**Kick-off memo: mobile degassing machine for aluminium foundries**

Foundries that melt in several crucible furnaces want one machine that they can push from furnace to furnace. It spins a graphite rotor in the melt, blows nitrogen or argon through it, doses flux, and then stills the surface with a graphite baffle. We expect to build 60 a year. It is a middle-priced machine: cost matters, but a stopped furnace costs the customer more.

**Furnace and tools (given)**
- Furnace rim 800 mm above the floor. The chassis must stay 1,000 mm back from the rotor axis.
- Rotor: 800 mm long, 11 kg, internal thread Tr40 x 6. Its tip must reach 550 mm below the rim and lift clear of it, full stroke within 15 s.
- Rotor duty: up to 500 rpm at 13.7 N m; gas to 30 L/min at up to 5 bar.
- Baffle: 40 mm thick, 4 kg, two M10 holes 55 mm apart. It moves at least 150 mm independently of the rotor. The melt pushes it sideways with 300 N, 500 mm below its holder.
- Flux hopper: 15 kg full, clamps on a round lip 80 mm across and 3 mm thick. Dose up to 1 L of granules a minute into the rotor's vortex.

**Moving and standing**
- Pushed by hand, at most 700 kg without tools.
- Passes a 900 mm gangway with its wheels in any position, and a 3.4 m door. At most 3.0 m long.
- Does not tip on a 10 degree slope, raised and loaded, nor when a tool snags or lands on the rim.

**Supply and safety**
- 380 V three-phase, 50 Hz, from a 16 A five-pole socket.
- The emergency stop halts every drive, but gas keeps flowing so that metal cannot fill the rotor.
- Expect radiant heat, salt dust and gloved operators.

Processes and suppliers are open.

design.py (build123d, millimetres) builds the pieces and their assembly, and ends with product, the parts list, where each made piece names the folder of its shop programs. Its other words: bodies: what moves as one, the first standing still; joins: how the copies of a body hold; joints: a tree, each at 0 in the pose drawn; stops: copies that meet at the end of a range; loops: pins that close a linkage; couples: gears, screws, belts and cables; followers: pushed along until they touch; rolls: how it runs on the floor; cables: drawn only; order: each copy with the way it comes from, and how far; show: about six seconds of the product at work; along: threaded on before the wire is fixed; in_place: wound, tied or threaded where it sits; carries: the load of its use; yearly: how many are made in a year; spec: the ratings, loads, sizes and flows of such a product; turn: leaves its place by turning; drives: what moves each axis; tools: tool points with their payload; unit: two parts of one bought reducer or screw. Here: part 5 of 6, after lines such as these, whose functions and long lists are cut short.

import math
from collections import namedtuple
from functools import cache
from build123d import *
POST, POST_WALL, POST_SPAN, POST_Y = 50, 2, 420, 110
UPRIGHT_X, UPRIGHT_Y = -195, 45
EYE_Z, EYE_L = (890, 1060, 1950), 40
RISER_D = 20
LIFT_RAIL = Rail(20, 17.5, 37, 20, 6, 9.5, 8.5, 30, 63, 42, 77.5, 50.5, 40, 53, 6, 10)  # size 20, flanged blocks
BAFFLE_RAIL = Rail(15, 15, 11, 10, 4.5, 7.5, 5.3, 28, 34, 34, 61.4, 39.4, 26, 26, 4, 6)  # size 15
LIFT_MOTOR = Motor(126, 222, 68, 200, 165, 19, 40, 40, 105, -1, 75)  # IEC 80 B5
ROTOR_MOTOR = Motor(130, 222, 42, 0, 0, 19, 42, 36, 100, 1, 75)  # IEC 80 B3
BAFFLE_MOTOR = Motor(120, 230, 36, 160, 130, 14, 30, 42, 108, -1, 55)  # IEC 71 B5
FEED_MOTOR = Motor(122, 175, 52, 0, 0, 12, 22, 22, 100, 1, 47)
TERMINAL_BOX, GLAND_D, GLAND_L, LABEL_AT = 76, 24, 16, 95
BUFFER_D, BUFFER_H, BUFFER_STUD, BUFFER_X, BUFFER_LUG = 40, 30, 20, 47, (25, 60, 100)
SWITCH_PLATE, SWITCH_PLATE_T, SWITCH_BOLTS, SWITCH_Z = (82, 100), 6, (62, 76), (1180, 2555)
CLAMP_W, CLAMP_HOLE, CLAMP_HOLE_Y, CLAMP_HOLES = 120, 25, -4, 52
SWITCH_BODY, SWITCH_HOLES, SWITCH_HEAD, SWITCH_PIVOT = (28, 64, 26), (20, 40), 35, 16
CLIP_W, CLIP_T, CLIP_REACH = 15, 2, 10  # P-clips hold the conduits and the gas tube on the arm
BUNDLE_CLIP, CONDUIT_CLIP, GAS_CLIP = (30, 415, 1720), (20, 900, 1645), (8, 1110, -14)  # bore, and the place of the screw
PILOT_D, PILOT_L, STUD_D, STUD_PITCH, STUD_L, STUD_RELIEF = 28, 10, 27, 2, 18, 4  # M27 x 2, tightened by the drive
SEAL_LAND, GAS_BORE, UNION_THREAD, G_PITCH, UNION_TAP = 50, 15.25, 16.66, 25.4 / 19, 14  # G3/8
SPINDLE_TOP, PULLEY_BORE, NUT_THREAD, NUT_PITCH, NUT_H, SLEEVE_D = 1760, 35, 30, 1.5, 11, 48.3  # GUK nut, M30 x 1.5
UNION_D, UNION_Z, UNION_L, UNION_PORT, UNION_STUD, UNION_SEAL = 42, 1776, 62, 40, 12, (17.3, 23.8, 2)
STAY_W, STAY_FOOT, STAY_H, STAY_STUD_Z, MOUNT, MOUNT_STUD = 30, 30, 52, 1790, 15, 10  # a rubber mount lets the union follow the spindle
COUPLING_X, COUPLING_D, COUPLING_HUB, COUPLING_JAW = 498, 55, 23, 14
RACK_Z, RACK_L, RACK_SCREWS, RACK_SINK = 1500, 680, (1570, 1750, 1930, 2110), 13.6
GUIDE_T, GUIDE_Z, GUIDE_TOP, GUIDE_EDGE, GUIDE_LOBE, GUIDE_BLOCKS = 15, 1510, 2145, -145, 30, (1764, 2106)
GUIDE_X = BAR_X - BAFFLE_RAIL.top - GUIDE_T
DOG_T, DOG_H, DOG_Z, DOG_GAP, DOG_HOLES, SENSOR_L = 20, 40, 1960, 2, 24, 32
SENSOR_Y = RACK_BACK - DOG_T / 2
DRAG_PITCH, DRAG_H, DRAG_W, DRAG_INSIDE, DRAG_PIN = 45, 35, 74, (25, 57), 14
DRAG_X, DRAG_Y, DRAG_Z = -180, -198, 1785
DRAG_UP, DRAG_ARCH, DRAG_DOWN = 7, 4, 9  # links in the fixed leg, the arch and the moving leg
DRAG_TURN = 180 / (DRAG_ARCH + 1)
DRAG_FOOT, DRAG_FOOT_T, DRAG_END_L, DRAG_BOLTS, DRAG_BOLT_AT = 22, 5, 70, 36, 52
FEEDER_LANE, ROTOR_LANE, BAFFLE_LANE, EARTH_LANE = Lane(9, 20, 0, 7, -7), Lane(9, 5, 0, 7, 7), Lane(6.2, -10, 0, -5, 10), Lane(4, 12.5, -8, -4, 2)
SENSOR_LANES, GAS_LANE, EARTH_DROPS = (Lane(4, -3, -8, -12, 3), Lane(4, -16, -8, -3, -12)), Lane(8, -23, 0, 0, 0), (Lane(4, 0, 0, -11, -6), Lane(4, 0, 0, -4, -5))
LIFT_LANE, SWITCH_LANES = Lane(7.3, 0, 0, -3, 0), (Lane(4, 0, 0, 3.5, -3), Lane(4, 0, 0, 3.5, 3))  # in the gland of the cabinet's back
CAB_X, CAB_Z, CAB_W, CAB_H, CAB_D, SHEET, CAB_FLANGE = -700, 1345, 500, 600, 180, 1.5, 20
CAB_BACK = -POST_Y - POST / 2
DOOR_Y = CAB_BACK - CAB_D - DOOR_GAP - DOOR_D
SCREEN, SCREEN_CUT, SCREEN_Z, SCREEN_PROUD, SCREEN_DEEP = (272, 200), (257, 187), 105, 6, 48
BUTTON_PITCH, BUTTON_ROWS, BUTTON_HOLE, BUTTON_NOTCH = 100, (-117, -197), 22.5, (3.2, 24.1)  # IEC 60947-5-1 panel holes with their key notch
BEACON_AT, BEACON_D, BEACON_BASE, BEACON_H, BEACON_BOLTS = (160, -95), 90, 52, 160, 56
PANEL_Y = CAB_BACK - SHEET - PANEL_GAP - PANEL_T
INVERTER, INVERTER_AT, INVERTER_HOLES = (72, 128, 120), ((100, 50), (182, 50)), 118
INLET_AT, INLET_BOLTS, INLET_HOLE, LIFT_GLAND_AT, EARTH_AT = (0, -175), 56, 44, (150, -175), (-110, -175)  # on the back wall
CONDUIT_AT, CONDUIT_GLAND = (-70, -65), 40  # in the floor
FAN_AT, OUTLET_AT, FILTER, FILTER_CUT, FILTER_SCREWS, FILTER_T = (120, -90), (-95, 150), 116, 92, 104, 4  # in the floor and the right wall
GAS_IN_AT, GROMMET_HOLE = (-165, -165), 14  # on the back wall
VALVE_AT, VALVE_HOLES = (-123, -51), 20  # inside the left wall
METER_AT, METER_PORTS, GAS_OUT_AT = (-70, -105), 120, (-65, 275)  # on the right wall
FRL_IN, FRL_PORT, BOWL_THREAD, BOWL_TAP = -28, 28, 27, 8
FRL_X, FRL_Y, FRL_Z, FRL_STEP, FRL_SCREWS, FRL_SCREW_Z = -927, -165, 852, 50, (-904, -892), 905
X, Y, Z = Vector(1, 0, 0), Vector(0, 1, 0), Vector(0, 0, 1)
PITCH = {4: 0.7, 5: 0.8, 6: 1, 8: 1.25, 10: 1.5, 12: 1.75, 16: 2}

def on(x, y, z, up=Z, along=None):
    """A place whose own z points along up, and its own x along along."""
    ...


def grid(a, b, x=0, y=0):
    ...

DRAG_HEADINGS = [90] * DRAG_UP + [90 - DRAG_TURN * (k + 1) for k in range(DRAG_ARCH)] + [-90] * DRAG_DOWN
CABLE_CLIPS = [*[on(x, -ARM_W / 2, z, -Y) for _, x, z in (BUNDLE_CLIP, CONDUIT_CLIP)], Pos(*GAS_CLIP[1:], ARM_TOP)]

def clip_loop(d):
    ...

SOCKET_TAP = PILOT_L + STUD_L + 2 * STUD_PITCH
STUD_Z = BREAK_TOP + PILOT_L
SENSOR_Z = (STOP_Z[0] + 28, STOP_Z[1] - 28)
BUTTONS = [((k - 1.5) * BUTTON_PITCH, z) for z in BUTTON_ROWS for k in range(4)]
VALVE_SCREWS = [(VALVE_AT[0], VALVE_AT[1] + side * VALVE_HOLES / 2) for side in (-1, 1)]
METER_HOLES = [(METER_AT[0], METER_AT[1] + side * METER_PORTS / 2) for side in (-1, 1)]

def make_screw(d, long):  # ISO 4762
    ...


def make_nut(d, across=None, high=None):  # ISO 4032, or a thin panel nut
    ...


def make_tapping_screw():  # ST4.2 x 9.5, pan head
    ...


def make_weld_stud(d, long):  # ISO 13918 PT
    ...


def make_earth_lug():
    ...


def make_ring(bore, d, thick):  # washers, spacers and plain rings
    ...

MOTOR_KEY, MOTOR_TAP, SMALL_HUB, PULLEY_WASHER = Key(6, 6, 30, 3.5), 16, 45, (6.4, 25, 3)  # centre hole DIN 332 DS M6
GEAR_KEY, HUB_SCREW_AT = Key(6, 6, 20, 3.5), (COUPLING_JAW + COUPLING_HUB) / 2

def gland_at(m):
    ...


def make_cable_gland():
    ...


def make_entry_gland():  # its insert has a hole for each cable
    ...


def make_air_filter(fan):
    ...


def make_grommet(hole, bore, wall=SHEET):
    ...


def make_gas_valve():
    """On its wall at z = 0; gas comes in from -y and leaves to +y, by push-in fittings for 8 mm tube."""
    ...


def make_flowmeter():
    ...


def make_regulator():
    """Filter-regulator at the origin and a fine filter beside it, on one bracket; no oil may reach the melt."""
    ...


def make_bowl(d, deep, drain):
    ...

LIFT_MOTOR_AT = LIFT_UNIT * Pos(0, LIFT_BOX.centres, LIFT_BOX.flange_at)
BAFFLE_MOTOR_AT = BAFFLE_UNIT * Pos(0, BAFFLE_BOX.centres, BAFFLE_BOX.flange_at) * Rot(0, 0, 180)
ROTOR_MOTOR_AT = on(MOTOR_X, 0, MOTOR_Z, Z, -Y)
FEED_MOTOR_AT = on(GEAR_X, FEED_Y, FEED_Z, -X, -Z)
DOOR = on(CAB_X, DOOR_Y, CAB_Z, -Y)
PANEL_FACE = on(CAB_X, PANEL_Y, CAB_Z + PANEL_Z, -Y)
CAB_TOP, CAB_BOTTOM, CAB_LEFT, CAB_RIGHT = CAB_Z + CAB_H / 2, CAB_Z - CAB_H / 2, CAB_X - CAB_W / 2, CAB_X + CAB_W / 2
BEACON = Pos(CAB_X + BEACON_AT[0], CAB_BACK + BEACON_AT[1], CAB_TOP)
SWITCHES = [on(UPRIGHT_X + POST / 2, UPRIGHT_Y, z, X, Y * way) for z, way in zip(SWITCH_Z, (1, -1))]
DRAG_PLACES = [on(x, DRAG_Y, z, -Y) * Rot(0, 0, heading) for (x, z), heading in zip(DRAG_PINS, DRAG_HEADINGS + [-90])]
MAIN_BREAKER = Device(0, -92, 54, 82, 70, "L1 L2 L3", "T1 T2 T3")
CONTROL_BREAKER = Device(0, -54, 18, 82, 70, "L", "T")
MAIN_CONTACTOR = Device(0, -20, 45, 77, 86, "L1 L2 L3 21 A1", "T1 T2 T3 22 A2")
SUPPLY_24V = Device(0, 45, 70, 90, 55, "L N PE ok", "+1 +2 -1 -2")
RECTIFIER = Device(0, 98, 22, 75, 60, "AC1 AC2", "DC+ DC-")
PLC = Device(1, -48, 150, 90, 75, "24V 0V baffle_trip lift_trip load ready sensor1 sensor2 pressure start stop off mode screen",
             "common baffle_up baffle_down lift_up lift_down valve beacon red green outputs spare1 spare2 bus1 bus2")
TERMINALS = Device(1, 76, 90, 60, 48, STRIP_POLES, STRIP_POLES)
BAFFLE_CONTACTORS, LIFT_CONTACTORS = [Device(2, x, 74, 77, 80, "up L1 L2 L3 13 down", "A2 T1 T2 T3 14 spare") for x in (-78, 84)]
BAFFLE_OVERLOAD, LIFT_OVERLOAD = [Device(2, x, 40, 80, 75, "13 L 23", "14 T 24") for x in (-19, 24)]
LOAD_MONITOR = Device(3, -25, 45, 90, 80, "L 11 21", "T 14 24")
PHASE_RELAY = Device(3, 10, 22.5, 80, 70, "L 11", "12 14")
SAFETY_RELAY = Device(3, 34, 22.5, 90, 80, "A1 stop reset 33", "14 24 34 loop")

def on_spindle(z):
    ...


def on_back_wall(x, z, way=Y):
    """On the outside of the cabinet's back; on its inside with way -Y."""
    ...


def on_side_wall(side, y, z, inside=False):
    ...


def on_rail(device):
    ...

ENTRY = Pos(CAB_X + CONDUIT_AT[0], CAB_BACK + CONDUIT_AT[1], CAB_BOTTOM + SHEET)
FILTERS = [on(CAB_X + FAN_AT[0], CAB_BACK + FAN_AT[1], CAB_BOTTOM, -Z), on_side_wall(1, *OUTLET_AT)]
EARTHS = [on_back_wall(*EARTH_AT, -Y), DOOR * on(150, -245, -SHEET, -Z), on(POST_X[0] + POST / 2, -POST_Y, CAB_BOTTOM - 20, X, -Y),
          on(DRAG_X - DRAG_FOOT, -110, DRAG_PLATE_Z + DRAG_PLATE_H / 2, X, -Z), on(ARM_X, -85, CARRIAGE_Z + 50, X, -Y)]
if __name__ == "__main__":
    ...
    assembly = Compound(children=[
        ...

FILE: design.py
        *[place * make_weld_stud(6, 16) for place in EARTHS],  # Earth stud
        *[place * Pos(0, 0, 1) * make_ring(6.4, 11, 0.7) for place in EARTHS],  # Earth washer
        *[place * Pos(0, 0, 1.7) * make_earth_lug() for place in EARTHS],  # Earth lug
        *[place * Pos(0, 0, 2.5) * make_nut(6) for place in EARTHS],  # Earth nut
        FILTERS[0] * make_air_filter(True),  # Filter fan-1
        FILTERS[1] * make_air_filter(False),  # Outlet filter-1
        *[place * Pos(x, y, FILTER_T) * make_tapping_screw() for place in FILTERS for x, y in grid(FILTER_SCREWS, FILTER_SCREWS)],  # Filter screw
        on_back_wall(*LIFT_GLAND_AT) * make_cable_gland(),  # Conduit gland-1
        on_back_wall(*LIFT_GLAND_AT, -Y) * make_nut(25, 30, 5),  # Gland nut-1
        ENTRY * make_entry_gland(),  # Entry gland-1
        ENTRY * on(0, 0, -SHEET, -Z) * make_nut(CONDUIT_GLAND, 50, 7),  # Entry nut-1
        *[place * make_grommet(GROMMET_HOLE, 8.4) for place in (on_back_wall(*GAS_IN_AT), on_side_wall(1, *GAS_OUT_AT))],  # Gas grommet
        Pos(FRL_X, FRL_Y, FRL_Z) * make_regulator(),  # Regulator-1
        Pos(FRL_X, FRL_Y, FRL_Z - 20) * make_bowl(31, 42, 11),  # First bowl-1
        Pos(FRL_X + FRL_STEP, FRL_Y, FRL_Z - 20) * make_bowl(34, 56, 1),  # Second bowl-1
        Pos(FRL_X, FRL_Y, FRL_Z + 32) * make_ring(30, 36, 9),  # Regulator ring-1
        Pos(FRL_X, FRL_Y, FRL_Z) * on(4, -40, -2, -Y) * make_ring(30, 34, 3),  # Gauge rim-1
        *[on(x, CAB_BACK - 2, FRL_SCREW_Z, -Y) * make_tapping_screw() for x in FRL_SCREWS],  # Regulator screw
        on_side_wall(-1, *VALVE_AT, inside=True) * make_gas_valve(),  # Gas valve-1
        *[on_side_wall(-1, y, z) * make_screw(4, 8) for y, z in VALVE_SCREWS],  # Valve screw
        on_side_wall(1, *METER_AT) * make_flowmeter(),  # Flowmeter-1
        *[on_side_wall(1, y, z, inside=True) * make_nut(16, 21, 4) for y, z in METER_HOLES],  # Flowmeter nut
    ])


# ================================================================ the product
S235, C45, CRMO, STAINLESS = "mild steel S235", "steel C45", "alloy steel 42CrMo4", "stainless steel 304"
DC01, DX51D = "steel DC01", "galvanised steel DX51D"
GREY, DARK, BEIGE, BLUE, BLACK = "#8e9598 paint", "#38393b paint", "#b9b596 paint", "#1c3468 paint", "black paint"
RED, GREEN, NYLON = "#c8182c plastic", "#178a45 plastic", "#d9d5b4 plastic"
BLACK_PLASTIC, DARK_PLASTIC, GREY_PLASTIC, LIGHT_PLASTIC = "#242226 plastic", "#3c3f44 plastic", "#8e9598 plastic", "#d8d8d2 plastic"
FIXED_CASTOR, SWIVEL_CASTOR = "fixed castor 150 with brake, nylon wheel on two ball bearings, 500 kg", "swivel castor 150 with brake, nylon wheel on two ball bearings, 500 kg"
LIFT_GUIDE, BAFFLE_GUIDE = "profile rail guide size 20, flanged blocks", "profile rail guide size 15"
LIFT_GEARMOTOR = "worm reducer NMRV 075 60:1 with brake motor 380 V 0.75 kW 1400 rpm"
BAFFLE_GEARMOTOR = "worm reducer NMRV 050 80:1 with motor 380 V 0.25 kW 1400 rpm"
FEED_GEARMOTOR = "planetary gearbox 20:1 with motor 380 V 0.23 kW 1400 rpm"
ROTOR_DRIVE = "induction motor IEC 80 B3, 380 V 0.75 kW 1400 rpm"
IDLER, SPINDLE_BEARING = "idler sprocket 10B-1, 17 hardened teeth, with ball bearing", "ball bearing 6208-2Z/C4, heat-stabilised, with grease for 200 C"
UNION, COUPLING, DRAG_CHAIN = "rotary union G3/8 for gas, 10 bar", "jaw coupling 55, 35 N m, bores 22 and 17", "drag chain 25 x 57, pitch 45, with end brackets and cable clamps"
LIMIT_SWITCH, HINGE, LOCK = "roller lever limit switch 24 V 3 A, two staggered positive-break contacts", "weld-on hinge 10 x 50 with drive-in pin", "cabinet cam lock with escutcheon and lever handle"
TOUCHSCREEN, WARNING_LAMP = "touchscreen 10 inch, 24 V 9 W", "warning beacon 24 V LED 3 W"
LAMP, BUTTON, SELECTOR, EMERGENCY_STOP = "pilot lamp 22 mm, 24 V LED", "push button 22 mm", "selector switch 22 mm", "emergency stop 22 mm, head 40, latching"
FILTER_REGULATOR = "pressure-reducing valve G1/4 with filters and gauge, 10 bar"
LINKS, EARTH_PARTS = range(1, len(DRAG_HEADINGS) + 1), ("washer", "lug", "nut")


def made(folder, finish=GREY, material=S235):
    return {"folder": folder, "material": material, "finish": finish}


def unit(name, material, grams, finish, more=None):
    return {"bought": name, "material": material, "grams": grams, "finish": finish, **(more or {})}


def threads(d, deep, *places, pitch=None, male=False):
    return {"threads": [{"male": male, "d": d, "pitch": pitch or PITCH[d], "from": xyz(place), "to": xyz(place * Pos(0, 0, -deep))} for place in places]}


def block_threads(r):
    return threads(r.thread, r.deep, *[on(x, r.top, z, Y) for x, z in grid(r.pitch_w, r.pitch_l)])


def xyz(at):
    return [round(v, 3) for v in (at.position if isinstance(at, Location) else at)]


def copies(name, count):
    return [f"{name}-{k + 1}" for k in range(count)]


def join(kind, to, *others):
    return [[other, to, kind] for other in others]


def pairs(kind, first, second, count):
    return [[a, b, kind] for a, b in zip(copies(first, count), copies(second, count))]


def hinge(name, base, place, moves=None, **more):
    """It turns about the z of place."""
    return {"name": name, "type": "hinge", "on": base, "moves": moves or name, "at": xyz(place), "axis": xyz(Plane(place).z_dir), **more}


def put(way, travel, *names):
    return {"put": list(names), "from": xyz(way), "travel": travel}


def lead(moves, *names):
    return {"put": list(names), "path": [xyz(move) for move in moves]}


def locked(step):
    """The screws of a step, after their lock washers."""
    return [{**step, "put": [name.replace("screw", "lock washer") for name in step["put"]]}, step]


def group(name, first, *steps):
    return {"group": name, "steps": [{"put": first}, *steps]}


def drag_pose(steps):
    def bent(k, first):
        return first <= k <= first + DRAG_ARCH
    return {"lift": 2 * DRAG_PITCH * steps, **{f"link {k + 1}": DRAG_TURN * (bent(k, DRAG_UP) - bent(k, DRAG_UP + steps)) for k in range(3, 17)}}


def lifting(*stations):
    return [{"move": drag_pose(steps), "seconds": 0.25, "steady": True} for steps in stations]


OPERATOR_THREAD = threads(22, 18, Pos(0, 0), pitch=1.5, male=True)
DRAG_BENDS = [before - after for before, after in zip([90] + DRAG_HEADINGS, DRAG_HEADINGS)]
WIRE, CONDUIT, EARTH, GAS = "#2b2b2d plastic", "black rubber", "#8fb52a plastic", "#14479e plastic"


def cable(d, finish, *legs):
    """Each leg names a body, then the points on it."""
    points = [(body, Vector(xyz(at))) for body, *places in legs for at in places]
    ways = [(b - a).normalized() for (_, a), (_, b) in zip(points, points[1:])]
    return {"d": d, "finish": finish, "through": [[body, xyz(at), xyz((a + b).normalized())] for (body, at), a, b in zip(points, ways[:1] + ways, ways + ways[-1:])]}


def shifted(points, x=0, y=0, z=0):
    return [Vector(at) + (x, y, z) for at in points]


def terminal(device, name, row=None):
    """From a device's named terminal out past the noses of its neighbours; the strip has each name in its upper (1) and lower (-1) row."""
    row = row or (1 if name in device.upper.split() else -1)
    poles = (device.upper if row > 0 else device.lower).split()
    seat = on_rail(device) * Pos((poles.index(name) + 0.5 - len(poles) / 2) * device.wide / len(poles), row * (device.high - 16) / 2)
    return [seat * Pos(0, 0, 0.7 * device.deep - 1), seat * Pos(0, 0, 0.7 * device.deep + 8), seat * Pos(0, 0, 84)]


def inverter_terminal(k, x):
    seat = PANEL_FACE * Pos(INVERTER_AT[k][0] + x, INVERTER_AT[k][1] + 11 - INVERTER[1] / 2, 96)
    return [seat, seat * Pos(0, -14)]


def jumper(start, end, d=3, finish=WIRE):
    """From one (device, terminal) to another, over the noses."""
    start, end = terminal(*start), terminal(*end)
    a, b = start[-1].position, end[-1].position
    bow = Vector((a.X + b.X) / 2, PANEL_Y - 100 - (b - a).length / 16, (a.Z + b.Z) / 2)
    return cable(d, finish, ("frame", *start, bow, *end[::-1]))


def to_door(start, k, d=3):
    """Round the hinge side of the cabinet to the contact or lamp block k."""
    x, z = BUTTONS[k]
    return cable(d, WIRE, ("frame", *terminal(*start), *DOOR_LOOM),
                 ("door", DOOR * Pos(195, sum(BUTTON_ROWS) / 2, -52), DOOR * Pos(x + 34, sum(BUTTON_ROWS) / 2, -62), *[DOOR * Pos(x + 10, z + (14 if k > 3 else -14), -SHEET - deep) for deep in (58, 43)]))


def out_of_back(lane):
    return [on_back_wall(*LIFT_GLAND_AT) * Pos(lane.x, lane.y, z) for z in (-46, -31, 0, 30, 50)]


def in_clip(k, d, y, z):
    """Straight through the loop of a clip on the arm, so far from its middle."""
    middle = (CABLE_CLIPS[k] * clip_loop(d)).position
    return [middle + (x, y, z) for x in (-20, -CLIP_W / 2, CLIP_W / 2, 20)]


def into_motor(place, m):
    """Through the gland to the terminal board."""
    return [place * gland_at(m) * Pos(0, 0, z) for z in (GLAND_L + 14, GLAND_L, 8 - TERMINAL_BOX / 2)]


def in_drag_chain(lane):
    way = [("frame", DRAG_PLACES[0], -DRAG_END_L), ("frame", DRAG_PLACES[0], -DRAG_PITCH / 2), *[(f"link {k}", place, DRAG_PITCH / 2) for k, place in zip(LINKS, DRAG_PLACES)],
           ("carriage", DRAG_PLACES[-1], DRAG_PITCH / 2), ("carriage", DRAG_PLACES[-1], DRAG_END_L - 20)]
    return [(body, place * Pos(along, lane.up, lane.across)) for body, place, along in way]


def chain_end(lane):
    return [DRAG_PLACES[-1] * Pos(along, 0, lane.across) for along in (DRAG_H / 2 + 9.5, DRAG_END_L - 20)]


def out_of_floor(lane):
    return [ENTRY * Pos(lane.x, lane.y, z) for z in (60, 36, 0, -12)]


def to_column(lane):
    """Out through the cabinet's floor and along the thick conduit."""
    return [*out_of_floor(lane), *shifted(THICK_ROUTE[:-1], lane.x, lane.y)]


def to_arm(lane, start, route, finish=WIRE):
    return cable(lane.d, finish, ("frame", *start, *to_column(lane)), *in_drag_chain(lane), ("carriage", *route))


def common_terminal(k):
    return [DOOR * Pos(BUTTONS[k][0] - 10, BUTTONS[k][1] + 14, -SHEET - deep) for deep in (58, 43)]


def into_lug(stud):
    return [EARTHS[stud] * Pos(x, 0, 4.3) for x in (32, 18, 11)]


THICK_ROUTE = [(x, DRAG_Y - 2, z) for x, z in ((-774, 957), (-755, 827), (-682, 690), (-568, 633), (-439, 651), (-336, 753), (-280, 972), (-266, 1227), (-238, 1491), (-196, 1630), (-184, 1680))]
FEEDER_ROUTE = [(-38, -219, 1590), (-5, -222, 1525), (77, -228, 1494), (181, -235, 1508), (265, -238, 1552), *into_motor(FEED_MOTOR_AT, FEED_MOTOR)]
ROTOR_ROUTE = [(-34, -200, 1590), (15, -192, 1530), (125, -156, 1512), (229, -110, 1552), (290, -88, 1640), (345, -88, 1738), *in_clip(0, BUNDLE_CLIP[0], 0, 7.5), (490, -100, 1778), (580, -102, 1792), (680, -110, 1772),
               (724, -104, 1790), (750, -90, 1820), *into_motor(ROTOR_MOTOR_AT, ROTOR_MOTOR)]
BAFFLE_START = [(-30, -186, 1595), (26, -176, 1543), (131, -145, 1532), (218, -106, 1570), (275, -84, 1640), (340, -84, 1718)]
BAFFLE_MIDDLE = [(475, -104, 1750), (580, -104, 1768), (684, -100, 1744), (800, -93, 1685)]
BAFFLE_CLIMB = [(985, -94, 1682), (1045, -98, 1749), (1120, -72, 1849), (1185, -45, 1950)]
BAFFLE_ROUTE = [*BAFFLE_START, *in_clip(0, BUNDLE_CLIP[0], 0, -7.5), *BAFFLE_MIDDLE, *in_clip(1, CONDUIT_CLIP[0], 2.5, 0), *BAFFLE_CLIMB, (1260, -18, 2040), (1305, -42, 2135), (1322, -130, 2178),
                *into_motor(BAFFLE_MOTOR_AT, BAFFLE_MOTOR)]
# the sensors' leads are tied along the outside of the baffle motor's conduit
SENSOR_ROUTES = [[*shifted(BAFFLE_START, 0, -9, up), *in_clip(0, BUNDLE_CLIP[0], -10, up), *shifted(BAFFLE_MIDDLE, 0, -9, up), *in_clip(1, CONDUIT_CLIP[0], -6.8, up), *shifted(BAFFLE_CLIMB[:2], 0, -9, up)] for up in (-2.2, 2.2)]
SENSOR_ENDS = [[(GUIDE_X + GUIDE_T - SENSOR_L - back, SENSOR_Y, z) for back in (5, 0)] for z in SENSOR_Z]
CLAMP_ENDS = [[(UPRIGHT_X - POST / 2 - SWITCH_PLATE_T - out, CLAMP_HOLE_Y, SWITCH_Z[1] + side * CLAMP_HOLES / 2) for out in (16, -SWITCH_PLATE_T)] for side in (1, -1)]
LOW_RISER = [(-510, -35, 1174), (-420, -4, 1185), (-335, 0, 1168), (-296, 0, 1090), (-304, 0, 933), (-289, 0, 770), (-250, 0, 623), (-212, 0, 535), (-160, 3, 530), (-142, 3, 590), (-172, 0, 700),
             *[(UPRIGHT_X, 0, EYE_Z[0] + z) for z in (-80, -20, 25)]]
HIGH_RISER = [*[(UPRIGHT_X, 0, EYE_Z[1] + z) for z in (-20, 25)], (UPRIGHT_X, -2, SWITCH_Z[0]), *[(UPRIGHT_X, 0, z) for z in (1500, EYE_Z[2] - 50, EYE_Z[2] + 50, 2200)],
              (-205, -2, 2300), (-255, -4, 2350), (-320, -22, 2355), (-348, -28, 2410), (-325, -22, 2505), (-285, -10, 2568), *CLAMP_ENDS[0]]
LIFT_ROUTE = [*CLAMP_ENDS[1][::-1], (-297, -45, 2568), (-326, -70, 2663), (-290, -105, 2792), (-200, -150, 2913), (-115, -183, 2988), *into_motor(LIFT_MOTOR_AT, LIFT_MOTOR)]
SWITCH_ENDS = [[place * Pos(0, -SWITCH_BODY[1] / 2 - out, SWITCH_PLATE_T + SWITCH_BODY[2] / 2) for out in (24, 12, -6)] for place in SWITCHES]
DOOR_LOOM = [(CAB_RIGHT - 150, PANEL_Y - 122, 1376), (CAB_RIGHT - 60, PANEL_Y - 125, 1370), (CAB_RIGHT - 28, DOOR_Y + 42, 1330), (CAB_RIGHT - 28, DOOR_Y + 36, 1270)]
VALVE, METER_IN, METER_OUT = on_side_wall(-1, *VALVE_AT, inside=True), *[on_side_wall(1, y, z) for y, z in METER_HOLES]
INLET = on_back_wall(*INLET_AT, -Y)

# Supply rails
#   380 V three-phase, 6 A: CEE inlet, main breaker C10, main contactor; 1.5 mm2. The phase relay watches it ahead of the contactor.
#   230 V, 0.5 A: control breaker C2, to the 24 V supply.
#   24 V DC, 2.5 A: PLC, touchscreen, safety relay, contactor coils, lamps, beacon, filter fan, sensors and gas valve, which stays open through an emergency stop.
#   Earth: inlet to the stud in the cabinet's back and the strip's three earth poles; from there a lead each to the 24 V supply, door, cart, column and carriage, and one core of each motor cable.
# Stop circuit
#   The safety relay is fed through the phase relay and the second step of both lift switches; the emergency stop opens both its channels.
#   Its three contacts take 24 V from the strip. It drops the main contactor and the common of the four direction coils, and tells the PLC, which forgets its commands.
#   It closes again only by the first green button, in series with the main contactor's mirror contact. A fitter bridges a tripped final limit at the strip to back off.
# Loads and inputs
#   Lift motor, 2.0 A (11 A starting): motor protector, load monitor, reversing contactors, 7 x 0.75 cable up the uprights.
#     Each coil is fed from the PLC through the first step of its own limit switch, and returns through the contacts of protector and load monitor.
#     The monitor opens at 600 N over the arm's weight going up, and when 1000 N of it have landed going down; the cart would tip at 1580 N and 2450 N.
#   Lift brake, 170 V 0.15 A: its rectifier hangs on the motor's own terminals, so it sets whenever the motor is dead; the contactors' fourth poles also cut its direct current.
#   Rotor motor, 2.0 A, and feeder motor, 0.8 A: an inverter of 2.5 A each, set by the PLC over RS-485; 4 x 1.5 screened cables through the drag chain.
#   Baffle motor, 0.85 A: motor protector, whose contact lies in the coils' return, reversing contactors, 4 x 0.75 cable through the drag chain.
#   PLC inputs: both protectors, load monitor, safety relay, two baffle sensors, gas pressure switch, three buttons and the selector.
#     The signal contacts of protectors and load monitor take 24 V looped on from the safety relay's feed.
#   PLC outputs: four direction coils; gas valve, two lamps and beacon, whose common takes 24 V straight from the supply.
# The cabinet loses 120 W; with the filter fan it stays 11 K over the shop's air.
CABLES = [
    # supply and earth
    cable(8, WIRE, ("frame", INLET * Pos(0, 0, 20), INLET * Pos(0, 0, 40), (-740, -225, 1195), (-870, -205, 1225), (-918, -200, 1300), (-922, -205, 1520), (-910, -235, 1595), (-875, -250, 1595),
                    *terminal(MAIN_BREAKER, "L2")[1::-1])),
    cable(3, WIRE, ("frame", INLET * Pos(14, 0, 20), INLET * Pos(16, 0, 70), (-725, -260, 1270), *terminal(TERMINALS, "N", -1)[::-1])),
    cable(4, EARTH, ("frame", INLET * Pos(-14, 0, 20), INLET * Pos(-22, 0, 42), INLET * Pos(-46, 0, 40), INLET * Pos(-62, 0, 14), *into_lug(0))),
    cable(4, EARTH, ("frame", INLET * Pos(0, 14, 20), INLET * Pos(0, 16, 70), (-690, -260, 1270), *terminal(TERMINALS, "PE1", -1)[::-1])),
    cable(4, EARTH, ("frame", *terminal(TERMINALS, "PE3", -1), (-630, -270, 1330), (-540, -277, 1200), (CAB_RIGHT - 40, DOOR_Y + 45, 1140)), ("door", DOOR * Pos(205, -232, -20), *into_lug(1))),
    cable(4, EARTH, ("frame", *terminal(TERMINALS, "PE1", 1), (-700, -268, 1400), (-770, -247, 1170), *out_of_floor(EARTH_DROPS[0]), (-795, -203, 1020), (-850, -185, 1021), (-876, -162, 1024), *into_lug(2))),
    cable(4, EARTH, ("frame", *terminal(TERMINALS, "PE2", 1), (-695, -268, 1400), (-765, -247, 1170), *to_column(EARTH_DROPS[1]), (-188, -196, 1680), (-191, -178, 1697), (-196, -135, 1696), (-198, -115, 1704), *into_lug(3))),
    to_arm(EARTH_LANE, [*terminal(TERMINALS, "PE3", 1), (-690, -268, 1400), (-760, -247, 1170)], [*ROTOR_ROUTE[:3], (152, -138, 1496), *into_lug(4)], EARTH),
    # power
    jumper((MAIN_BREAKER, "T2"), (MAIN_CONTACTOR, "L2"), 6),
    jumper((MAIN_BREAKER, "T1"), (PHASE_RELAY, "L"), 4),
    jumper((MAIN_BREAKER, "T3"), (CONTROL_BREAKER, "L")),
    jumper((CONTROL_BREAKER, "T"), (SUPPLY_24V, "L")),
    jumper((TERMINALS, "N", 1), (SUPPLY_24V, "N")),
    jumper((TERMINALS, "PE2", -1), (SUPPLY_24V, "PE"), finish=EARTH),
    jumper((MAIN_CONTACTOR, "T1"), (BAFFLE_OVERLOAD, "L"), 6),
    jumper((BAFFLE_OVERLOAD, "T"), (BAFFLE_CONTACTORS, "L2"), 6),
    jumper((MAIN_CONTACTOR, "T2"), (LIFT_OVERLOAD, "L"), 6),
    jumper((LIFT_OVERLOAD, "T"), (LOAD_MONITOR, "L"), 6),
    jumper((LOAD_MONITOR, "T"), (LIFT_CONTACTORS, "L2"), 6),
    jumper((LIFT_CONTACTORS, "T1"), (RECTIFIER, "AC1")),
    jumper((LIFT_CONTACTORS, "T3"), (RECTIFIER, "AC2")),
    jumper((RECTIFIER, "DC+"), (LIFT_CONTACTORS, "13")),
    *[cable(5, WIRE, ("frame", *terminal(MAIN_CONTACTOR, "T3"), (-740, -264, 1470), (-670, -264, 1385 - 8 * k), inverter_terminal(k, -24)[1] * Pos(-20, -24), *inverter_terminal(k, -24)[::-1])) for k in (0, 1)],
    # 24 V and the stop circuit
    jumper((SUPPLY_24V, "+1"), (PLC, "24V")),
    jumper((SUPPLY_24V, "+1"), (PLC, "outputs")),
    jumper((SUPPLY_24V, "-1"), (PLC, "0V")),
    jumper((SUPPLY_24V, "+2"), (TERMINALS, "24V", 1)),
    jumper((SUPPLY_24V, "-2"), (TERMINALS, "0V", 1)),
    jumper((TERMINALS, "24V", -1), (PHASE_RELAY, "11")),
    jumper((PHASE_RELAY, "14"), (TERMINALS, "final", 1)),
    jumper((TERMINALS, "final", -1), (SAFETY_RELAY, "A1")),
    jumper((TERMINALS, "24V", 1), (SAFETY_RELAY, "33")),
    jumper((SAFETY_RELAY, "14"), (MAIN_CONTACTOR, "A1")),
    jumper((MAIN_CONTACTOR, "A2"), (TERMINALS, "0V", 1)),
    jumper((SAFETY_RELAY, "24"), (PLC, "common")),
    jumper((SAFETY_RELAY, "34"), (PLC, "ready")),
    jumper((SAFETY_RELAY, "loop"), (MAIN_CONTACTOR, "21")),
    # coils, inputs and outputs
    *[jumper((PLC, f"lift_{way}"), (TERMINALS, switch, 1)) for way, switch in (("up", "upper"), ("down", "lower"))],
    *[jumper((TERMINALS, switch, -1), (LIFT_CONTACTORS, way)) for way, switch in (("up", "upper"), ("down", "lower"))],
    jumper((LIFT_CONTACTORS, "A2"), (LIFT_OVERLOAD, "13")),
    jumper((LIFT_OVERLOAD, "14"), (LOAD_MONITOR, "11")),
    jumper((LOAD_MONITOR, "14"), (TERMINALS, "0V", -1)),
    *[jumper((PLC, f"baffle_{way}"), (BAFFLE_CONTACTORS, way)) for way in ("up", "down")],
    jumper((BAFFLE_CONTACTORS, "A2"), (BAFFLE_OVERLOAD, "13")),
    jumper((BAFFLE_OVERLOAD, "14"), (TERMINALS, "0V", -1)),
    jumper((SAFETY_RELAY, "33"), (LOAD_MONITOR, "21")),
    jumper((LOAD_MONITOR, "21"), (BAFFLE_OVERLOAD, "23")),
    jumper((BAFFLE_OVERLOAD, "23"), (LIFT_OVERLOAD, "23")),
    *[jumper((device, "24"), (PLC, name)) for device, name in ((BAFFLE_OVERLOAD, "baffle_trip"), (LIFT_OVERLOAD, "lift_trip"), (LOAD_MONITOR, "load"))],
    *[jumper((PLC, name), (TERMINALS, pole, 1)) for name, pole in (("sensor1", "sensor1"), ("sensor2", "sensor2"), ("valve", "valve"), ("pressure", "valve"), ("beacon", "beacon"))],
    *[cable(3, WIRE, ("frame", *terminal(PLC, f"bus{k + 1}"), (-700, -254, 1372), inverter_terminal(k, 0)[1] * Pos(-16, -24), *inverter_terminal(k, 0)[::-1])) for k in (0, 1)],
    cable(4, WIRE, ("frame", *terminal(TERMINALS, "beacon", 1), (-660, -252, 1500), (-620, -242, 1575), *[BEACON * Pos(0, 0, z) for z in (-35, -10, 10, BEACON_BASE - 3)])),
    cable(4, WIRE, ("frame", *terminal(TERMINALS, "valve", -1), (-770, -264, 1350), VALVE * Pos(0, 14, 90), VALVE * Pos(0, 10, 64))),
    *[cable(2, WIRE, ("frame", *terminal(TERMINALS, pole, -1), (-640 + x, -266, 1350), (-600 + x, -256, 1200), *[FILTERS[0] * Pos(x, 0, z) for z in (-70, -33)])) for pole, x in (("24V", -4), ("0V", 4))],
    # door
    cable(6, WIRE, ("frame", *terminal(PLC, "screen"), *DOOR_LOOM[:3]), ("door", DOOR * Pos(175, -40, -56), DOOR * Pos(110, -10, -62), DOOR * Pos(90, 35, -SCREEN_DEEP))),
    *[to_door((PLC, name), k) for name, k in (("red", 0), ("green", 1), ("start", 3), ("mode", 4), ("stop", 6), ("off", 7))],
    to_door((SAFETY_RELAY, "reset"), 2),
    to_door((SAFETY_RELAY, "stop"), 5, 4),
    # the reset button's second core; 0 V to the lamps and 24 V to the PLC's buttons, looped on from each to the next
    *[cable(2, WIRE, ("frame", *terminal(*start), *DOOR_LOOM), ("door", DOOR * Pos(195, BUTTON_ROWS[0] + 40, -52), DOOR * Pos(BUTTONS[k][0] + 20, BUTTON_ROWS[0] + 40, -62), *common_terminal(k)))
      for start, k in (((MAIN_CONTACTOR, "22"), 2), ((TERMINALS, "0V", -1), 1), ((TERMINALS, "24V", -1), 3))],
    *[cable(2, WIRE, ("door", *common_terminal(a)[::-1], *common_terminal(b))) for a, b in ((1, 0), (3, 7), (7, 6), (6, 4))],
    # column; each switch's lead has four cores, two for each step
    cable(RISER_D, CONDUIT, ("frame", *out_of_back(GAS_LANE)[3:], *LOW_RISER)),
    cable(RISER_D, CONDUIT, ("frame", *HIGH_RISER)),
    cable(RISER_D, CONDUIT, ("frame", *LIFT_ROUTE[:-1])),
    cable(LIFT_LANE.d, WIRE, ("frame", *terminal(LIFT_CONTACTORS, "T2")[:2], (-665, -247, 1230), (-585, -228, 1182), *out_of_back(LIFT_LANE), *LOW_RISER, *HIGH_RISER, (UPRIGHT_X + 2, CLAMP_HOLE_Y, SWITCH_Z[1]), *LIFT_ROUTE)),
    cable(4, WIRE, ("frame", *terminal(TERMINALS, "lower", -1), (-660, -256, 1340), (-580, -236, 1205), *out_of_back(SWITCH_LANES[0]), *LOW_RISER, (-188, 0, 975), (-160, 12, 1030), (-151, 34, 1085), *SWITCH_ENDS[0])),
    cable(4, WIRE, ("frame", *terminal(TERMINALS, "upper", -1), (-655, -256, 1345), (-575, -236, 1210), *out_of_back(SWITCH_LANES[1]), *LOW_RISER, *HIGH_RISER, (UPRIGHT_X + 10, -4, 2600), (-158, 10, 2638), (-151, 36, 2636),
                    *SWITCH_ENDS[1])),
    # arm
    cable(38, CONDUIT, ("frame", *THICK_ROUTE)),
    *[cable(14, CONDUIT, ("carriage", *chain_end(lane), *route[:-1])) for lane, route in ((FEEDER_LANE, FEEDER_ROUTE), (ROTOR_LANE, ROTOR_ROUTE), (BAFFLE_LANE, BAFFLE_ROUTE))],
    to_arm(FEEDER_LANE, [*inverter_terminal(0, 22), (-600, -252, 1290), (-730, -240, 1180)], FEEDER_ROUTE),
    to_arm(ROTOR_LANE, [*inverter_terminal(1, 22), (-540, -252, 1270), (-720, -225, 1175)], ROTOR_ROUTE),
    to_arm(BAFFLE_LANE, [*terminal(BAFFLE_CONTACTORS, "T2")[:2], (-838, -247, 1225), (-795, -215, 1160)], BAFFLE_ROUTE),
    to_arm(SENSOR_LANES[0], [*terminal(TERMINALS, "sensor1", -1), (-745, -260, 1330), (-775, -242, 1170)],
           [*SENSOR_ROUTES[0], (1105, -76, 1792), (1190, -58, 1805), (1255, -60, 1818), (1278, -80, 1826), (1276, -97, 1860), (1272, -110, 1925), (1272, -125, 1905), (1276, -129, 1850), *SENSOR_ENDS[0]]),
    to_arm(SENSOR_LANES[1], [*terminal(TERMINALS, "sensor2", -1), (-740, -262, 1330), (-780, -247, 1170)],
           [*SENSOR_ROUTES[1], *shifted(BAFFLE_CLIMB[2:], -9, 0, 4), (1250, -38, 2020), (1283, -75, 2038), (1285, -112, SENSOR_Z[1]), *SENSOR_ENDS[1]]),
    # gas: supply hose, regulator, valve, flowmeter, drag chain, union
    cable(8, GAS, ("frame", *[(FRL_X + FRL_IN, FRL_Y + out, FRL_Z) for out in (12, FRL_PORT + 20)], (-940, -70, 865), (-915, -50, 920), (-890, -40, 1000), (-850, -45, 1130), (-700, -80, 1400), (-545, -105, 1620),
                   (-545, -140, 1668), (-610, -190, 1682), (-660, -280, 1680), (-683, -345, 1656), (-661, -348, 1599), (-605, -349, 1534), (-535, -348, 1479), (-470, -346, 1460))),
    cable(8, GAS, ("frame", *[(FRL_X + FRL_STEP, FRL_Y + out, FRL_Z) for out in (12, FRL_PORT, FRL_PORT + 20)], (-882, -78, 880), (-888, -68, 960), (-872, -62, 1060), (-866, -70, 1145),
                   *[on_back_wall(*GAS_IN_AT) * Pos(0, 0, z) for z in (25, 0, -25)], (-890, -225, 1185), VALVE * Pos(0, -65, 19), VALVE * Pos(0, -30, 19))),
    cable(8, GAS, ("frame", *[VALVE * Pos(0, y, 19) for y in (30, 42, 60)], (-895, -270, 1385), (-850, -274, 1340), (-740, -270, 1215), (-580, -242, 1185), METER_IN * Pos(0, 0, -50), METER_IN * Pos(0, 0, -10))),
    cable(8, GAS, ("frame", *[METER_OUT * Pos(0, 0, z) for z in (-10, -22, -35)], (-512, -205, 1335), (-478, -205, 1395), (-467, -205, 1470), (-475, -203, 1545), (-503, -201, 1590),
                   *[on_side_wall(1, *GAS_OUT_AT) * Pos(0, 0, z) for z in (-25, 0)], (-395, -203, 1616), (-323, -222, 1570), (-247, -238, 1479), (-205, -238, 1385), (-206, -222, 1308), (-233, -178, 1290),
                   (-274, -162, 1336), (-290, -160, 1418), (-260, -163, 1543), (-200, -172, 1665)),
          *in_drag_chain(GAS_LANE),
          ("carriage", (-25, -172, 1600), (35, -162, 1556), (131, -139, 1556), (205, -102, 1595), (250, -84, 1670), (325, -82, 1738), *in_clip(0, BUNDLE_CLIP[0], 10, 0), (460, -81, 1739), (540, -81, 1738),
           (640, -81, 1739), (700, -82, 1754), (820, -30, 1772), (896, 0, 1779), (1016, 0, 1765), *in_clip(2, GAS_CLIP[0], 0, 0), (1190, 0, 1764), (1250, 0, 1796), *[on_spindle(UNION_Z + UNION_PORT) * Pos(-UNION_D / 2 - out, 0) for out in (40, 6)])),
]

product = {
    "name": "Mobile rotary aluminium degasser with flux feeder",
    "yearly": 60,
    "pieces": {
        # cart
        "Deck plate": made("deck_plate"),
        "Long skirt": made("long_skirt"),

        "End skirt": made("end_skirt"),
        "Counterweight": made("counterweight"),
        "Low counterweight": made("low_counterweight"),
        "Deck beam": made("deck_beam"),
        "Castor stool": made("castor_stool"),
        "Front pad": made("front_pad"),
        "Castor pad": made("castor_pad"),
        "Regulator post": made("regulator_post"),
        "Cabinet post": made("cabinet_post"),
        "Crush sleeve": made("crush_sleeve"),
        "Short post": made("short_post"),
        "Side tie": made("side_tie"),
        "Cross tie": made("cross_tie"),
        "Handle arm": made("handle_arm"),
        "Push bar": made("push_bar"),
        "Tube plug": unit("ribbed plug for tube 50 x 50", "PP", 16, GREY_PLASTIC),
        "Fixed fork": unit(FIXED_CASTOR, "steel", 1150, "zinc steel"),
        "Fixed wheel": unit(FIXED_CASTOR, "PA6", 720, NYLON),
        "Front brake pedal": unit(FIXED_CASTOR, "steel", 180, "zinc steel"),
        "Swivel plate": unit(SWIVEL_CASTOR, "steel", 900, "zinc steel"),
        "Swivel fork": unit(SWIVEL_CASTOR, "steel", 1250, "zinc steel"),
        "Brake pedal": unit(SWIVEL_CASTOR, "steel", 180, "zinc steel"),
        "Swivel wheel": unit(SWIVEL_CASTOR, "PA6", 720, NYLON),
        "Castor lock washer": unit("serrated lock washer DIN 9250 M10", "steel", 0.9, "blackened steel"),
        "Castor screw": {"bought": "ISO4762 M10x20", "finish": "blackened steel"},
        # column
        "Foot plate": made("foot_plate"),
        "Column": made("column"),
        "Rail strip": made("rail_strip"),
        "Upright": made("upright"),
        "Foot gusset": made("foot_gusset"),
        "Cap plate": made("cap_plate"),
        "Idler cheek": made("idler_cheek"),
        "Buffer lug": made("buffer_lug"),
        "Drag chain plate": made("drag_chain_plate"),
        "Conduit eye": made("conduit_eye"),
        "Eye grommet": unit("rubber grommet for a 25 mm hole in 6 mm plate", "rubber EPDM", 2.5, "black rubber"),
        "Foot screw": {"bought": "ISO10642 M12x40", "finish": "blackened steel"},
        "Foot washer": {"bought": "ISO7089 M12"},
        "Foot nut": {"bought": "ISO7040 M12"},
        "Plumbing screw": {"bought": "ISO4026 M8x12", "finish": "blackened steel"},
        "Lift rail": unit(LIFT_GUIDE, "steel", 5400, "steel"),
        "Lift rail screw": {"bought": "ISO4762 M5x20", "finish": "blackened steel"},
        "Buffer": unit("rubber buffer 40 x 30, stud M8 x 20", "rubber NBR", 65, "black rubber", threads(8, BUFFER_STUD, Pos(0, 0), male=True)),
        "Switch plate": made("switch_plate", finish=DARK),
        "Clamp plate": made("clamp_plate", finish=DARK),
        "Conduit grommet": unit("rubber grommet for a 25 mm hole in 6 mm plate", "rubber EPDM", 2.5, "black rubber"),
        "Clamp lock washer": unit("serrated lock washer DIN 9250 M6", "steel", 0.3, "blackened steel"),
        "Clamp screw": {"bought": "ISO4762 M6x65", "finish": "blackened steel"},
        "Limit switch": unit(LIMIT_SWITCH, "aluminium", 150, "#2f4f6f paint"),
        "Switch lever": unit(LIMIT_SWITCH, "steel", 32, "steel"),
        "Limit switch screw": {"bought": "ISO4762 M4x30", "finish": "blackened steel"},
        # lift drive
        "Lift motor frame": unit(LIFT_GEARMOTOR, "aluminium", 3400, BLUE),
        "Lift motor stator": unit(LIFT_GEARMOTOR, "steel", 4500, "copper"),
        "Lift motor rotor": unit(LIFT_GEARMOTOR, "steel", 3000, "steel"),
        "Lift motor bearings": unit(LIFT_GEARMOTOR, "steel", 210, "steel"),
        "Lift motor cowl": unit(LIFT_GEARMOTOR, "steel", 1100, BLACK),
        "Lift motor brake": unit(LIFT_GEARMOTOR, "steel", 1900, "blackened steel"),
        "Lift reducer housing": unit(LIFT_GEARMOTOR, "aluminium", 5900, BLUE),
        "Lift reducer cover": unit(LIFT_GEARMOTOR, "aluminium", 230, "aluminium"),
        "Lift reducer bearings": unit(LIFT_GEARMOTOR, "steel", 580, "blackened steel"),
        "Lift worm wheel": unit(LIFT_GEARMOTOR, "bronze", 2200, "bronze"),
        "Lift worm": unit(LIFT_GEARMOTOR, "steel", 1300, "steel"),
        "Lift flange bolts": unit(LIFT_GEARMOTOR, "steel", 130, "zinc steel"),
        "Lift reducer lock washer": unit("serrated lock washer DIN 9250 M10", "steel", 0.9, "blackened steel"),
        "Lift reducer screw": {"bought": "ISO4762 M10x25", "finish": "blackened steel"},
        "Lift shaft": made("lift_shaft", finish="steel", material=C45),
        "Reducer key": unit("parallel key DIN 6885 A 8 x 7 x 70", "steel", 30, "steel"),
        "Sprocket key": unit("parallel key DIN 6885 A 8 x 7 x 56", "steel", 24, "steel"),
        "Sprocket": unit("sprocket 10B-1, 17 hardened teeth, hub 60 x 60, bore 28 with keyway", "steel", 1240, "blackened steel"),
        "End washer": made("end_washer", finish="zinc steel"),
        "Shaft end lock washer": unit("serrated lock washer DIN 9250 M8", "steel", 0.5, "blackened steel"),
        "Shaft end screw": {"bought": "ISO4762 M8x20", "finish": "blackened steel"},
        "Idler sprocket": unit(IDLER, "steel", 350, "blackened steel"),
        "Idler race": unit(IDLER, "steel", 59, "steel"),
        "Idler spacer": unit("spacer sleeve 16.5 x 26 x 8", "steel", 20, "zinc steel"),
        "Idler washer": {"bought": "ISO7089 M16"},
        "Idler bolt": {"bought": "ISO4762 M16x60", "finish": "blackened steel"},
        "Idler lock washer": unit("serrated lock washer DIN 9250 M16", "steel", 2.3, "blackened steel"),
        "Idler nut": {"bought": "ISO4032 M16"},
        "Jack screw": {"bought": "ISO4017 M8x60", "finish": "blackened steel"},
        "Jack nut": {"bought": "ISO4032 M8"},
        "Roller chain": unit("roller chain ISO 606 10B-1, 325 links and two connecting links", "steel", 4900, "steel"),
        # carriage
        "Lift block": unit(LIFT_GUIDE, "steel", 560, "steel", block_threads(LIFT_RAIL)),
        "Near side plate": made("near_side_plate"),
        "Far side plate": made("far_side_plate"),
        "Lift block lock washer": unit("serrated lock washer DIN 9250 M6", "steel", 0.3, "blackened steel"),
        "Lift block screw": {"bought": "ISO4762 M6x20", "finish": "blackened steel"},
        "Back plate": made("back_plate"),
        "Back plate screw": {"bought": "ISO4762 M6x20", "finish": "blackened steel"},
        "Switch cam": made("switch_cam", finish="blackened steel"),
        "Cam screw": {"bought": "ISO4762 M5x12", "finish": "blackened steel"},
        "Drag chain arm": made("drag_chain_arm"),
        "Drag chain arm screw": {"bought": "ISO4762 M6x16", "finish": "blackened steel"},
        "Chain anchor": made("chain_anchor", finish="blackened steel", material=CRMO),
        "Anchor lock washer": unit("serrated lock washer DIN 9250 M8", "steel", 0.5, "blackened steel"),
        "Anchor screw": {"bought": "ISO4762 M8x25", "finish": "blackened steel"},
        # arm
        "Front plate": made("front_plate"),
        "Front plate lock washer": unit("serrated lock washer DIN 9250 M6", "steel", 0.3, "blackened steel"),
        "Front plate screw": {"bought": "ISO4762 M6x25", "finish": "blackened steel"},
        "Arm": made("arm"),
        "Thread bush": made("thread_bush"),
        "Hatch lid": made("hatch_lid"),
        "Hatch screw": {"bought": "ISO4762 M4x8", "finish": "blackened steel"},
        "Bundle clip": unit("rubber-lined P-clip DIN 3016, 30 x 15", "steel", 20, "zinc steel"),
        "Conduit clip": unit("rubber-lined P-clip DIN 3016, 20 x 15", "steel", 15, "zinc steel"),
        "Gas tube clip": unit("rubber-lined P-clip DIN 3016, 8 x 15", "steel", 9, "zinc steel"),
        "Cable clip screw": {"bought": "ISO4762 M5x8", "finish": "blackened steel"},
        "Root gusset": made("root_gusset"),
        "Head box": made("head_box"),
        "Head floor": made("head_floor"),
        "Guide plate": made("guide_plate"),
        "Guide rib": made("guide_rib"),
        "Feeder lug": made("feeder_lug"),
        "Head cover": made("head_cover"),
        "Union stay": made("union_stay"),
        "Cover screw": {"bought": "ISO4762 M4x8", "finish": "blackened steel"},
        "Cover spacer": unit("spacer 4.3 x 10 x 3", "steel", 1.5, "zinc steel"),
        "Cover lip screw": {"bought": "ISO4762 M4x10", "finish": "blackened steel"},
        "Shield disc": made("shield_disc"),
        "Shield rim": made("shield_rim"),
        "Shield board": unit("ceramic fibre board 25 mm, 1260 C, cut to size", "ceramic fibre", 690, "white plastic"),
        "Shield spacer": unit("spacer 8.4 x 16 x 8", "steel", 9.1, "zinc steel"),
        "Board sleeve": unit("stainless spacer 8.4 x 12 x 25", "stainless steel", 11, "steel"),
        "Shield washer": unit("stainless large washer ISO 7093 M8", "stainless steel", 6.3, "steel"),
        "Shield screw": {"bought": "ISO4762 M8x50", "finish": "blackened steel"},
        # rotor drive
        "Cartridge": made("cartridge", finish="blackened steel"),
        "Cartridge lock washer": unit("serrated lock washer DIN 9250 M6", "steel", 0.3, "blackened steel"),
        "Cartridge screw": {"bought": "ISO4762 M6x25", "finish": "blackened steel"},
        "Spindle seal": unit("shaft seal 50 x 68 x 8 FKM", "rubber FKM", 12, "black rubber"),
        "Spindle": {**made("spindle", finish="steel", material=CRMO), **threads(STUD_D, STUD_L + 2 * STUD_PITCH, Pos(0, 0, SOCKET_TAP), pitch=STUD_PITCH)},
        "Rotor coupling": {**made("rotor_coupling", finish="stainless steel", material=STAINLESS), **threads(STUD_D, STUD_L - STUD_RELIEF, Pos(0, 0, STUD_Z + STUD_L), pitch=STUD_PITCH, male=True)},
        "Spindle bearing inner": unit(SPINDLE_BEARING, "steel", 190, "steel"),
        "Spindle bearing outer": unit(SPINDLE_BEARING, "steel", 180, "steel"),
        "Bearing sleeve": made("bearing_sleeve", finish="steel"),
        "Bearing cap": made("bearing_cap", finish="blackened steel"),
        "Bearing cap lock washer": unit("serrated lock washer DIN 9250 M6", "steel", 0.3, "blackened steel"),
        "Bearing cap screw": {"bought": "ISO4762 M6x20", "finish": "blackened steel"},
        "Pulley sleeve": made("pulley_sleeve", finish="steel"),
        "Spindle key": unit("parallel key DIN 6885 A 10 x 8 x 28", "steel", 16, "steel"),
        "Spindle pulley": unit("V-belt pulley SPZ 140 x 2, bore 35 with keyway", "cast iron", 1900, "blackened steel"),
        "Spindle nut": unit("self-locking shaft nut GUK M30 x 1.5, 44 x 11", "steel", 55, "steel", threads(NUT_THREAD, NUT_H, Pos(0, 0, NUT_H), pitch=NUT_PITCH)),
        "Union seal": unit("bonded seal G3/8", "steel", 3.3, "zinc steel"),
        "Union stem": unit(UNION, "stainless steel", 89, "steel", threads(UNION_THREAD, UNION_STUD, Pos(0, 0), pitch=G_PITCH, male=True)),
        "Union body": unit(UNION, "brass", 650, "brass", threads(4, MOUNT_STUD + 1, on(0, UNION_D / 2, STAY_STUD_Z - UNION_Z, Y))),
        "Union mount": unit("rubber buffer mount 15 x 15 M4, two studs 10 mm", "rubber CR", 8, "black rubber", threads(4, MOUNT_STUD, Pos(0, 0), Pos(0, 0, MOUNT + MOUNT_STUD), male=True)),
        "Mount washer": {"bought": "ISO7089 M4"},
        "Mount nut": {"bought": "ISO10511 M4"},
        "Motor base": made("motor_base"),
        "Motor plate": made("motor_plate"),
        "Motor gusset": made("motor_gusset"),
        "Motor base washer": {"bought": "ISO7089 M8"},
        "Motor base lock washer": unit("serrated lock washer DIN 9250 M8", "steel", 0.5, "blackened steel"),
        "Motor base screw": {"bought": "ISO4762 M8x20", "finish": "blackened steel"},
        "Rotor motor frame": unit(ROTOR_DRIVE, "aluminium", 3700, BLUE),
        "Rotor motor stator": unit(ROTOR_DRIVE, "steel", 4900, "copper"),
        "Rotor motor rotor": unit(ROTOR_DRIVE, "steel", 3200, "steel", threads(6, MOTOR_TAP, on(0, 0, -ROTOR_MOTOR.stub, -Z))),
        "Rotor motor bearings": unit(ROTOR_DRIVE, "steel", 210, "steel"),
        "Rotor motor cowl": unit(ROTOR_DRIVE, "steel", 280, BLACK),
        "Rotor motor label": unit(ROTOR_DRIVE, "aluminium", 8.3, "aluminium"),
        "Motor foot screw": {"bought": "ISO4762 M8x30", "finish": "blackened steel"},
        "Motor foot washer": {"bought": "ISO7089 M8"},
        "Motor foot nut": {"bought": "ISO7040 M8"},
        "Motor pulley": unit("V-belt pulley SPZ 50 x 2, bore 19 with keyway", "cast iron", 440, "blackened steel"),
        "Pulley washer": unit("thick washer 6.4 x 25 x 3", "steel", 11, "zinc steel"),
        "Pulley lock washer": unit("serrated lock washer DIN 9250 M6", "steel", 0.3, "blackened steel"),
        "Pulley screw": {"bought": "ISO4762 M6x20", "finish": "blackened steel"},
        "Belt": unit("V-belt XPZ 1650", "rubber CR", 110, "black rubber"),
        # flux feeder
        "Feeder shelf": made("feeder_shelf"),
        "Feeder apron": made("feeder_apron"),
        "Feeder rib": made("feeder_rib"),
        "Apron lock washer": unit("serrated lock washer DIN 9250 M8", "steel", 0.5, "blackened steel"),
        "Apron screw": {"bought": "ISO4762 M8x20", "finish": "blackened steel"},
        "Feeder motor frame": unit(FEED_GEARMOTOR, "aluminium", 2400, DARK),
        "Feeder motor stator": unit(FEED_GEARMOTOR, "steel", 3000, "copper"),
        "Feeder motor rotor": unit(FEED_GEARMOTOR, "steel", 1800, "steel"),
        "Feeder motor bearings": unit(FEED_GEARMOTOR, "steel", 240, "steel"),
        "Feeder motor cowl": unit(FEED_GEARMOTOR, "steel", 500, DARK),
        "Feeder motor label": unit(FEED_GEARMOTOR, "aluminium", 1.6, "aluminium"),
        "Feeder gear case": unit(FEED_GEARMOTOR, "aluminium", 1300, "#55585a paint"),
        "Feeder gear output": unit(FEED_GEARMOTOR, "steel", 1000, "steel"),
        "Gear case lock washer": unit("serrated lock washer DIN 9250 M8", "steel", 0.5, "blackened steel"),
        "Gear case screw": {"bought": "ISO4762 M8x20", "finish": "blackened steel"},
        "Gear hub": unit(COUPLING, "steel", 390, "steel", threads(6, 13.5, on(0, COUPLING_D / 2, -HUB_SCREW_AT, Y))),
        "Auger hub": unit(COUPLING, "steel", 420, "steel", threads(6, 16.5, on(0, COUPLING_D / 2, HUB_SCREW_AT, Y))),
        "Coupling spider": unit(COUPLING, "TPU", 23, RED),
        "Gear hub screw": {"bought": "ISO4026 M6x12", "finish": "blackened steel"},
        "Auger hub screw": {"bought": "ISO4026 M6x16", "finish": "blackened steel"},
        "Feed tube": made("feed_tube"),
        "Tube flange": made("tube_flange"),
        "Tube ear": made("tube_ear"),
        "Inlet pipe": made("inlet_pipe"),
        "Inlet lip": made("inlet_lip"),
        "Spout": made("spout"),
        "Chute": made("chute"),
        "Ear lock washer": unit("serrated lock washer DIN 9250 M6", "steel", 0.3, "blackened steel"),
        "Ear screw": {"bought": "ISO4762 M6x16", "finish": "blackened steel"},
        "Feed housing": made("feed_housing", finish=DARK),
        "Feed end cap": made("feed_end_cap"),
        "Housing screw": {"bought": "ISO4762 M6x20", "finish": "blackened steel"},
        "Auger shaft": made("auger_shaft", finish="stainless steel", material=STAINLESS),
        "Auger flight": unit("helicoid flighting 50 x 20, pitch 40, 3 thick, right-hand, cut to 480", STAINLESS, 470, "stainless steel"),
        "Return flight": unit("helicoid flighting 50 x 20, pitch 30, 3 thick, left-hand, cut to one turn", STAINLESS, 39, "stainless steel"),
        "Auger key": unit("parallel key DIN 6885 A 5 x 5 x 20", "steel", 3.7, "steel"),
        "Auger bearing inner": unit("ball bearing 6003-2RS", "steel", 19, "steel"),
        "Auger bearing outer": unit("ball bearing 6003-2RS", "steel", 20, "steel"),
        "Auger circlip": unit("bore circlip DIN 472 35 x 1.5, groove 37 x 1.6", "steel", 4, "blackened steel"),
        "Auger seal": unit("shaft seal 20 x 35 x 7 FKM", "rubber FKM", 4.6, "black rubber"),
        "Auger bush": unit("flanged bush 16 x 22 x 16, bronze with graphite plugs", "bronze", 32, "bronze"),
        # baffle lift
        "Tip plate": made("tip_plate"),
        "Tip shelf": made("tip_shelf"),
        "Tip rib": made("tip_rib"),
        "Tip plate washer": {"bought": "ISO7089 M8"},
        "Tip plate lock washer": unit("serrated lock washer DIN 9250 M8", "steel", 0.5, "blackened steel"),
        "Tip plate screw": {"bought": "ISO4762 M8x25", "finish": "blackened steel"},
        "Baffle motor frame": unit(BAFFLE_GEARMOTOR, "aluminium", 3300, BLUE),
        "Baffle motor stator": unit(BAFFLE_GEARMOTOR, "steel", 3200, "copper"),
        "Baffle motor rotor": unit(BAFFLE_GEARMOTOR, "steel", 2200, "steel"),
        "Baffle motor bearings": unit(BAFFLE_GEARMOTOR, "steel", 230, "steel"),
        "Baffle motor cowl": unit(BAFFLE_GEARMOTOR, "steel", 240, BLACK),
        "Baffle motor label": unit(BAFFLE_GEARMOTOR, "aluminium", 8.3, "aluminium"),
        "Baffle reducer housing": unit(BAFFLE_GEARMOTOR, "aluminium", 2500, BLUE),
        "Baffle reducer cover": unit(BAFFLE_GEARMOTOR, "aluminium", 38, "aluminium"),
        "Baffle reducer bearings": unit(BAFFLE_GEARMOTOR, "steel", 490, "blackened steel"),
        "Baffle worm wheel": unit(BAFFLE_GEARMOTOR, "bronze", 1100, "bronze"),
        "Baffle worm": unit(BAFFLE_GEARMOTOR, "steel", 370, "steel"),
        "Baffle flange bolts": unit(BAFFLE_GEARMOTOR, "steel", 130, "zinc steel"),
        "Baffle reducer washer": {"bought": "ISO7089 M8"},
        "Baffle reducer screw": {"bought": "ISO4762 M8x35", "finish": "blackened steel"},
        "Baffle reducer nut": {"bought": "ISO7040 M8"},
        "Pinion shaft": made("pinion_shaft", finish="steel", material=C45),
        "Pinion key": unit("parallel key DIN 6885 A 6 x 6 x 22", "steel", 5.9, "steel"),
        "Pinion": unit("spur gear module 2, 28 hardened teeth, bore 20 with keyway", "steel", 410, "steel"),
        "Pinion bush": unit("flanged bush 30 x 36 x 20, bronze with graphite plugs", "bronze", 62, "bronze"),
        "Baffle block": unit(BAFFLE_GUIDE, "steel", 300, "steel", block_threads(BAFFLE_RAIL)),
        "Baffle block screw": {"bought": "ISO4762 M4x20", "finish": "blackened steel"},
        "Stop screw": {"bought": "ISO4762 M8x12", "finish": "blackened steel"},
        "Proximity sensor": unit("inductive sensor M12, short, 4 mm, 24 V PNP", "brass", 20, "nickel", threads(12, SENSOR_L - 8, Pos(0, 0, SENSOR_L - 8), pitch=1, male=True)),
        "Sensor nut": {"bought": "ISO4035 M12x1"},
        "Baffle bar": made("baffle_bar"),
        "Baffle rail": unit(BAFFLE_GUIDE, "steel", 990, "steel"),
        "Baffle rail screw": {"bought": "ISO4762 M4x16", "finish": "blackened steel"},
        "Rack": unit("gear rack module 2, 20 x 20 x 680", "steel", 1900, "steel", threads(6, 12, *[on(0, 0, z - RACK_Z, Y) for z in RACK_SCREWS])),
        "Rack screw": {"bought": "ISO10642 M6x30", "finish": "blackened steel"},
        "Baffle dog": made("baffle_dog"),
        "Dog lock washer": unit("serrated lock washer DIN 9250 M8", "steel", 0.5, "blackened steel"),
        "Dog screw": {"bought": "ISO4762 M8x40", "finish": "blackened steel"},
        "Baffle jaw": made("baffle_jaw"),
        "Jaw lock washer": unit("serrated lock washer DIN 9250 M8", "steel", 0.5, "blackened steel"),
        "Jaw screw": {"bought": "ISO4762 M8x65", "finish": "blackened steel"},
        "Jaw nut": {"bought": "ISO4032 M8"},
        # drag chain
        "Drag chain fixed end": unit(DRAG_CHAIN, "PA6", 52, BLACK_PLASTIC),
        "Drag link": unit(DRAG_CHAIN, "PA6", 30, BLACK_PLASTIC),
        "Drag pins": unit(DRAG_CHAIN, "PA6", 3.3, "#d2c31e plastic"),
        "Drag chain moving end": unit(DRAG_CHAIN, "PA6", 53, BLACK_PLASTIC),
        "Cable clamp": unit(DRAG_CHAIN, "rubber EPDM", 13, "black rubber"),
        "Fixed end screw": {"bought": "ISO4762 M6x12", "finish": "blackened steel"},
